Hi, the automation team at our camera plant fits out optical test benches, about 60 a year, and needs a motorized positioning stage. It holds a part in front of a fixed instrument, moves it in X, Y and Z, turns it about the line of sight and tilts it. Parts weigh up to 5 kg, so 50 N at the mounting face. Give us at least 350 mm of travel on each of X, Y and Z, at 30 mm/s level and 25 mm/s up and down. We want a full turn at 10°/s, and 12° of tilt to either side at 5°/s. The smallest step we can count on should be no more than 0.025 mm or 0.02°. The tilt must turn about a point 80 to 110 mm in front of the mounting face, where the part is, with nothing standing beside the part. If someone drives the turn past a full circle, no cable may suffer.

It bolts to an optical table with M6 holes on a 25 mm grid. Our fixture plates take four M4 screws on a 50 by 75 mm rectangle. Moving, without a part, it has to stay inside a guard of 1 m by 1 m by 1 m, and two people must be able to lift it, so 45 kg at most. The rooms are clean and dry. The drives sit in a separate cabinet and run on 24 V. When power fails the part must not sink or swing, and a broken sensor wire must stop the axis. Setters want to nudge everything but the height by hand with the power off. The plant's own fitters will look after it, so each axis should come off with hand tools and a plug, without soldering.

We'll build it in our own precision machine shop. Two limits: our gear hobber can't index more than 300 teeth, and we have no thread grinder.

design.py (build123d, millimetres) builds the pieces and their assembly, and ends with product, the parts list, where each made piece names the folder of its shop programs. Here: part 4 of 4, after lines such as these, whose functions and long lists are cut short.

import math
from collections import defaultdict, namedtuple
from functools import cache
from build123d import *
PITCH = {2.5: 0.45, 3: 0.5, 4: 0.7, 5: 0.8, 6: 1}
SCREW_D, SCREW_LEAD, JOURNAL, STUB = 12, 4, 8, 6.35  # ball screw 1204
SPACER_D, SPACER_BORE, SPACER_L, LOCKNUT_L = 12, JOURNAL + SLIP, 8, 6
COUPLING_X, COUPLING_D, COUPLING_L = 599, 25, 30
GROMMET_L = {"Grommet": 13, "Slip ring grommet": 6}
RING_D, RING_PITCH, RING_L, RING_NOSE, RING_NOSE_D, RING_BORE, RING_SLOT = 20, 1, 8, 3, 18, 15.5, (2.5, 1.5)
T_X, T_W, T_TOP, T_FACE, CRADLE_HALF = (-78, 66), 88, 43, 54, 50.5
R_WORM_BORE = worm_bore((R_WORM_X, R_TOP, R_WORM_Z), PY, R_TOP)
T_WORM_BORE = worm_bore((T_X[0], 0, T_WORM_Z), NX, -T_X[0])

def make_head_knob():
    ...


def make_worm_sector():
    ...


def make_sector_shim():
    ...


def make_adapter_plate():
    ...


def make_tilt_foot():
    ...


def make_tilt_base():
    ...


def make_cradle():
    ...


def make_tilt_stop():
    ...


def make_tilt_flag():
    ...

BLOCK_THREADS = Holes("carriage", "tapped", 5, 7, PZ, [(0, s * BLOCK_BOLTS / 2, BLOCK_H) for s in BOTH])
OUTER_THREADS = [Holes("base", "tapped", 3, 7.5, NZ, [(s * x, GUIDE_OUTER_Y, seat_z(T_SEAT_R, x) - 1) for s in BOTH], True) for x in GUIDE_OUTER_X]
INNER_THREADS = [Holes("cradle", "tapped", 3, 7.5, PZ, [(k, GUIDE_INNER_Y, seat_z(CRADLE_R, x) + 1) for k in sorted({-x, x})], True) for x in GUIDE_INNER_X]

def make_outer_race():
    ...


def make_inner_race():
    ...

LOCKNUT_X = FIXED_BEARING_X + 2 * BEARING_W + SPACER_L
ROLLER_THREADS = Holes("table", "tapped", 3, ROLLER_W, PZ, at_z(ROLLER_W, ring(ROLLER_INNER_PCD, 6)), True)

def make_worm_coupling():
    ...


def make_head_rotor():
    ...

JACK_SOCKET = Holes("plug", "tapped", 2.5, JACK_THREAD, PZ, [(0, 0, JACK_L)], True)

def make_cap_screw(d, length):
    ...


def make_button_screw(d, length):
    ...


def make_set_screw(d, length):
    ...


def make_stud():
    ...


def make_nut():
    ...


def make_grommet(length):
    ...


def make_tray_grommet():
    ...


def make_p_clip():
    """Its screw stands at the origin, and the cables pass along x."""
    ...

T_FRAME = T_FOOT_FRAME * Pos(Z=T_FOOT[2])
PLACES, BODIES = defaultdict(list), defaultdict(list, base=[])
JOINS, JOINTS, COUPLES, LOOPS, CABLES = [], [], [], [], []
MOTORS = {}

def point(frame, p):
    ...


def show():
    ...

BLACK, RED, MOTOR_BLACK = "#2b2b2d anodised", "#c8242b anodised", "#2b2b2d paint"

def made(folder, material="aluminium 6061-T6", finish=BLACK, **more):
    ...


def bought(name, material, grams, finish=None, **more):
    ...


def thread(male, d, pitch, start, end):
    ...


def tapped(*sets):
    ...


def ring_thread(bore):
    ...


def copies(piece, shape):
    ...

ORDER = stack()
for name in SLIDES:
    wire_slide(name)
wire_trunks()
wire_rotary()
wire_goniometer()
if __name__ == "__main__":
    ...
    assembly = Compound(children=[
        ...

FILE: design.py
        *copies("Head rotor", make_head_rotor()),  # Head rotor
        *copies("Worm coupling", make_worm_coupling()),  # Worm coupling
        *copies("Roll knob", make_head_knob()),  # Roll knob
        *copies("Adapter plate", make_adapter_plate()),  # Adapter plate
        *copies("Tilt base", make_tilt_base()),  # Tilt base
        *copies("Outer race", make_outer_race()),  # Outer race
        *copies("Inner race", make_inner_race()),  # Inner race
        *copies("Cradle", make_cradle()),  # Cradle
        *copies("Worm sector", make_worm_sector()),  # Worm sector
        *copies("Sector shim", make_sector_shim()),  # Sector shim
        *copies("Tilt flag", make_tilt_flag()),  # Tilt flag
        *copies("Tilt stop", make_tilt_stop()),  # Tilt stop
        *copies("Tilt knob", make_head_knob()),  # Tilt knob
        *copies("Tilt foot", make_tilt_foot()),  # Tilt foot
        *copies("Button screw M2.5x6", make_button_screw(2.5, 6)),  # Button screw M2.5x6
        *copies("Grommet", make_grommet(GROMMET_L["Grommet"])),  # Grommet
        *copies("Slip ring grommet", make_grommet(GROMMET_L["Slip ring grommet"])),  # Slip ring grommet
        *copies("Tray grommet", make_tray_grommet()),  # Tray grommet
        *copies("P-clip", make_p_clip()),  # P-clip
        *copies("Stud", make_stud()),  # Stud
        *copies("Nut", make_nut()),  # Nut
        *copies("Button screw M3x6", make_button_screw(3, 6)),  # Button screw M3x6
        *copies("Button screw M4x10", make_button_screw(4, 10)),  # Button screw M4x10
        *copies("Cap screw M3x10", make_cap_screw(3, 10)),  # Cap screw M3x10
        *copies("Cap screw M3x12", make_cap_screw(3, 12)),  # Cap screw M3x12
        *copies("Cap screw M3x14", make_cap_screw(3, 14)),  # Cap screw M3x14
        *copies("Cap screw M3x16", make_cap_screw(3, 16)),  # Cap screw M3x16
        *copies("Cap screw M3x20", make_cap_screw(3, 20)),  # Cap screw M3x20
        *copies("Cap screw M3x50", make_cap_screw(3, 50)),  # Cap screw M3x50
        *copies("Cap screw M4x12", make_cap_screw(4, 12)),  # Cap screw M4x12
        *copies("Cap screw M4x14", make_cap_screw(4, 14)),  # Cap screw M4x14
        *copies("Cap screw M4x16", make_cap_screw(4, 16)),  # Cap screw M4x16
        *copies("Cap screw M4x20", make_cap_screw(4, 20)),  # Cap screw M4x20
        *copies("Cap screw M5x12", make_cap_screw(5, 12)),  # Cap screw M5x12
        *copies("Cap screw M5x16", make_cap_screw(5, 16)),  # Cap screw M5x16
        *copies("Cap screw M5x18", make_cap_screw(5, 18)),  # Cap screw M5x18
        *copies("Cap screw M5x35", make_cap_screw(5, 35)),  # Cap screw M5x35
        *copies("Cap screw M6x14", make_cap_screw(6, 14)),  # Cap screw M6x14
        *copies("Cap screw M6x16", make_cap_screw(6, 16)),  # Cap screw M6x16
        *copies("Cap screw M6x20", make_cap_screw(6, 20)),  # Cap screw M6x20
        *copies("Set screw M3x5", make_set_screw(3, 5)),  # Set screw M3x5
        *copies("Set screw M3x10", make_set_screw(3, 10)),  # Set screw M3x10
        *copies("Set screw M3x20", make_set_screw(3, 20)),  # Set screw M3x20
        *copies("Set screw M4x16", make_set_screw(4, 16)),  # Set screw M4x16
    ])

    GUIDE = "linear guide EGH20SA, rail 560 long with two blocks"
    BALL_SCREW = "ball screw SFU1204 C5 with flanged nut, ends machined"
    SLIDE_STEPPER = "stepper motor NEMA 23 x 54, two shafts, 24 V 2.8 A 1.2 N m"
    LIFT_STEPPER = "stepper motor NEMA 23 x 60, 24 V 2.8 A 1.3 N m, with spring-applied brake 24 V 5 W 1 N m"
    HEAD_STEPPER = "stepper motor NEMA 17 x 47, two shafts, through fixing holes, 24 V 2.5 A 0.6 N m"
    THRUST = "angular contact bearing 708, 8 x 22 x 7, one of a preloaded pair"
    WORM_THRUST = "angular contact bearing 719/8 AC, 8 x 19 x 6, one of a preloaded pair"
    SLIP_RING = "capsule slip ring 12.5 x 39 with flange, twelve rings, 2 A a ring"
    ROLLER = "crossed-roller bearing RU42, 20 x 70 x 12"
    CURVED = "curved crossed-roller guide, radius 117"
    CHAIN = "drag chain 16 x 20, pitch 20, bend radius 42, one separator a link, pivoting end links with cable tie tabs"
    STANDARD = {"Cap": "ISO4762", "Button": "ISO7380", "Set": "ISO4026"}

    product = {
        "name": "Five-axis motorized positioning stage",
        "yearly": 60,
        "pieces": {
            "Slide base": made("slide_base"),
            "Rail stop": made("rail_stop"),
            "Carriage": made("carriage"),
            "Nut bracket": made("nut_bracket"),
            "Tail block": made("tail_block"),
            "Bearing block": made("bearing_block"),
            "Bearing cap": made("bearing_cap"),
            "Spacer": made("spacer", "stainless steel 303", "stainless steel"),
            "End housing": made("end_housing"),
            "Slide knob": made("slide_knob", finish=RED),
            "Roll knob": made("head_knob", finish=RED),
            "Tilt knob": made("head_knob"),
            "Slide flag": made("slide_flag", "stainless steel 304", "stainless steel"),
            "Sensor board": made("sensor_board", "FR4", "black plastic"),
            "X tray": made("x_tray", "aluminium 5052-H32"),
            "Z tray": made("z_tray", "aluminium 5052-H32"),
            "X chain bracket": made("x_chain_bracket", "aluminium 5052-H32"),
            "Z chain bracket": made("z_chain_bracket", "aluminium 5052-H32"),
            "Back plate": made("back_plate"),
            "Bracket foot": made("bracket_foot"),
            "Gusset": made("gusset"),
            "Roll worm": made("roll_worm", "wear steel 450 HB", "steel"),
            "Tilt worm": made("tilt_worm", "wear steel 450 HB", "steel"),
            "Worm ring": made("worm_ring", "brass C360", "brass", threads=[thread(True, RING_D, RING_PITCH, (0, 0, RING_L), (0, 0, RING_NOSE))]),
            "Worm wheel": made("worm_wheel", "phosphor bronze", "bronze"),
            "Worm sector": made("worm_sector", "phosphor bronze", "bronze"),
            "Rotary housing": made("rotary_housing", threads=ring_thread(R_WORM_BORE)),
            "Rotary table": made("rotary_table"),
            "Home vane": made("home_vane", "stainless steel 304", "stainless steel"),
            "Motor mount": made("motor_mount"),
            "Connector box": made("connector_box"),
            "Adapter plate": made("adapter_plate"),
            "Tilt foot": made("tilt_foot"),
            "Tilt base": made("tilt_base", threads=ring_thread(T_WORM_BORE)),
            "Cradle": made("cradle"),
            "Sector shim": made("sector_shim", "stainless steel 304", "stainless steel"),
            "Tilt flag": made("tilt_flag", "stainless steel 304", "stainless steel"),
            "Tilt stop": made("tilt_stop", "stainless steel 304", "stainless steel"),
            "Rail": bought(GUIDE, "steel", 1165, "steel"),
            "Guide block": bought(GUIDE, "steel", 130, "steel", threads=tapped(BLOCK_THREADS)),
            "Ball return": bought(GUIDE, "acetal (POM)", 18, "#35b58f plastic"),
            "Wiper set": bought(GUIDE, "acetal (POM)", 4, "#e2532a plastic"),
            "Ball screw": bought(BALL_SCREW, "steel", 445, "steel", threads=[thread(True, JOURNAL, 1, (0, 0, LOCKNUT_X - 2), (0, 0, COUPLING_X - 2))]),
            "Ball nut": bought(BALL_SCREW, "steel", 115, "steel"),
            "Thrust bearing inner ring": bought(THRUST, "steel", 4),
            "Thrust bearing outer ring": bought(THRUST, "steel", 9, "blackened steel"),
            "Tail bearing inner ring": {"bought": "BEARING 608"},
            "Tail bearing outer ring": {"bought": "BEARING 608", "finish": "blackened steel"},
            "Worm bearing inner ring": bought(WORM_THRUST, "steel", 3),
            "Worm bearing outer ring": bought(WORM_THRUST, "steel", 4),
            "Roller inner ring": bought(ROLLER, "steel", 85, threads=tapped(ROLLER_THREADS)),
            "Roller outer ring": bought(ROLLER, "steel", 205),
            "Outer race": bought(CURVED, "steel", 62, "steel", threads=tapped(*OUTER_THREADS)),
            "Inner race": bought(CURVED, "steel", 70, "steel", threads=tapped(*INNER_THREADS)),
            "Locknut": bought("self-locking bearing nut M8x1", "steel", 5, "blackened steel", threads=[thread(False, JOURNAL, 1, (0, 0, 0), (0, 0, LOCKNUT_L))]),
            "E-clip": {"bought": "DIN6799 6"},
            "Stud": {"bought": "STUD M3x8"},
            "Nut": {"bought": "ISO4032 M3"},
            "Grommet": bought("push-in cable grommet, 9.5 hole", "rubber", 0.6, "black rubber"),
            "Slip ring grommet": bought("short push-in grommet, 9.5 hole", "rubber", 0.3, "black rubber"),
            "Tray grommet": bought("push-in oval grommet, 26 x 20 hole", "rubber", 0.6, "black rubber"),
            "P-clip": bought("P-clip for a 14 mm bundle, M4", "PA6", 1.3, "black plastic"),
            "Dowel": {"bought": "ISO2338 4x16"},
            "Dowel 4x10": {"bought": "ISO2338 4x10"},
            "Dowel 4x20": {"bought": "ISO2338 4x20"},
            "Slide coupling": bought("flexible clamp coupling 25 x 30, bores 6.35", "aluminium", 34),
            "Worm coupling": bought("flexible clamp coupling 16 x 20, bores 6 and 5", "aluminium", 9),
            "Slide motor": bought(SLIDE_STEPPER, "steel", 500, MOTOR_BLACK),
            "Slide rotor": bought(SLIDE_STEPPER, "steel", 200, "steel"),
            "Lift motor front": bought(LIFT_STEPPER, "aluminium", 80, "aluminium"),
            "Lift motor stator": bought(LIFT_STEPPER, "steel", 370, MOTOR_BLACK),
            "Lift motor rear": bought(LIFT_STEPPER, "aluminium", 90, "aluminium"),
            "Lift brake": bought(LIFT_STEPPER, "steel", 400, MOTOR_BLACK),
            "Lift rotor": bought(LIFT_STEPPER, "steel", 230, "steel"),
            "Head motor front": bought(HEAD_STEPPER, "aluminium", 35, "aluminium"),
            "Head motor stator": bought(HEAD_STEPPER, "steel", 200, MOTOR_BLACK),
            "Head motor rear": bought(HEAD_STEPPER, "aluminium", 35, "aluminium"),
            "Head rotor": bought(HEAD_STEPPER, "steel", 90, "steel"),
            "D-sub": bought("D-sub connector, nine pins, male, crimp contacts, 5 A a pin", "steel", 7, "nickel"),
            "Lift D-sub": bought("D-sub connector, fifteen pins in the nine-pin shell, male, crimp contacts, 3 A a pin", "steel", 8, "nickel"),
            "Head D-sub": bought("D-sub connector, fifteen pins, male, crimp contacts, 5 A a pin", "steel", 10, "nickel"),
            "D-sub plug": bought("D-sub plug, nine ways, female, 5 A a way, low side-entry hood with cable clamp", "ABS", 14, "nickel"),
            "Lift D-sub plug": bought("D-sub plug, fifteen ways in the nine-pin shell, female, 3 A a way, low side-entry hood with cable clamp", "ABS", 15, "nickel"),
            "Head D-sub plug": bought("D-sub plug, fifteen ways, female, 5 A a way, side-entry hood with cable clamp", "ABS", 22, "black plastic"),
            "Slip ring case": bought(SLIP_RING, "PC", 9, "black plastic"),
            "Slip ring shaft": bought(SLIP_RING, "brass", 10),
            "Jack screw": bought("D-sub jack screw M3 x 6", "brass", 1, "nickel", threads=[thread(True, 3, PITCH[3], (0, 0, 0), (0, 0, -6)), *tapped(JACK_SOCKET)]),
            "Base connector": bought("keyed connector, 36 pins at 3 mm, 5 A a pin", "PBT-GF30", 16, "black plastic"),
            "Interrupter": bought("slotted photo interrupter, 3 mm gap, 5 V 20 mA", "PC", 0.3, "black plastic"),
            "Sensor socket": bought("JST SH connector, three pins", "PA6", 0.1, "white plastic"),
            "Chain link": bought(CHAIN, "PA6-GF30", 5.5, "#242426 plastic"),
            "Anchor link": bought(CHAIN, "PA6-GF30", 6.5, "#242426 plastic"),
            "Tow link": bought(CHAIN, "PA6-GF30", 3, "#242426 plastic"),
            **{piece: {"bought": f"{STANDARD[piece.split()[0]]} {piece.split()[-1]}", "finish": "stainless steel"} for piece in PLACES if piece.split()[0] in STANDARD},
        },
        "bodies": dict(BODIES),
        "joins": JOINS,
        "joints": JOINTS,
        "loops": LOOPS,
        "couples": COUPLES,
        # Slides: 0.45 N m at 600 rpm and 1 N m at a standstill, on a 4 mm lead at 90%. Worms: 0.2 and 0.45 N m at a third.
        # X, Y and Z run their whole ranges together. Only T's motor, turned downward (R from 25 to 155), can reach the X chain, and only in
        # the lowest 65 of Z: the controller homes Z first and upward, and then keeps R out of that sector there.
        "drives": [
            {"joint": "X", "by": MOTORS["X"], "rated": 600, "peak": 1300, "speed": 40},
            {"joint": "Y", "by": MOTORS["Y"], "rated": 600, "peak": 1300, "speed": 40},
            {"joint": "Z", "by": MOTORS["Z"], "rated": 600, "peak": 1300, "speed": 30, "brake": True},
            {"joint": "R", "by": MOTORS["R"], "rated": 10.6, "peak": 24, "speed": 11.25},
            {"joint": "T", "by": MOTORS["T"], "rated": 20, "peak": 45, "speed": 7},
        ],
        "tools": [{"on": "Cradle-1", "at": point(T_FRAME, (0, 0, T_FACE)), "payload_kg": 5}],
        # The controller's case holds the fused supply, five microstep drivers and the stop button, which cuts both 24 V rails.
        #   24 V drive rail, 12 A: one driver each for X, Y and Z (2.8 A a phase) and for R and T (2.5 A a phase)
        #   24 V brake rail, 0.3 A: the Z brake, which closes without current, through the Z driver's brake output. That output opens the
        #     brake 0.2 s after the motor has its current, and drops it when the driver is disabled, trips or loses a phase.
        #   5 V sensor rail, 0.3 A: twelve sensor boards, each on a pulled-up input. A board conducts while its beam is clear,
        #     so a flag, a broken core, a loose plug or a dead rail all read as a blocked beam. At a limit sensor that stops the axis,
        #     and at a home sensor too, if it reads blocked away from home or over more travel than its flag is wide.
        # The controller's lead for X plugs into X's D-sub. Y, Z, R and T each have a screened trunk cable from the base connector (35 ways):
        # four motor cores, 5 V, ground, one core a sensor, and for Z the brake's pair. Each trunk ends in a plug screwed to a D-sub from outside.
        #   Y: nine ways. Z: fifteen, with two for each motor core and two for the brake. R and T: seven and eight of the head's fifteen.
        # All four run in the X chain, two by two; Z, R and T cross Y in a free loop; R and T go on in the Z chain.
        # From the head's D-sub, T's eight ways pass the slip ring (two rings for each motor core) to a plug on T's D-sub, so R may turn without end.
        # In each stage one lead goes from the D-sub to the motor, one to Z's brake, and three wires to each sensor board.
        "cables": CABLES,
        # Screws and worm rings go in with medium threadlocker, and each worm is lapped with its wheel and greased: the order leaves that out
        "order": ORDER,
        "show": show(),
        "stands": False,
        "mounted": ["Slide base-1"],
        "spec": {"grams": 39000, "size": [None, None, 865], "volts": 24, "loads": [{"on": "Cradle-1", "newtons": 50, "way": [0, 0, -1]}]},
    }
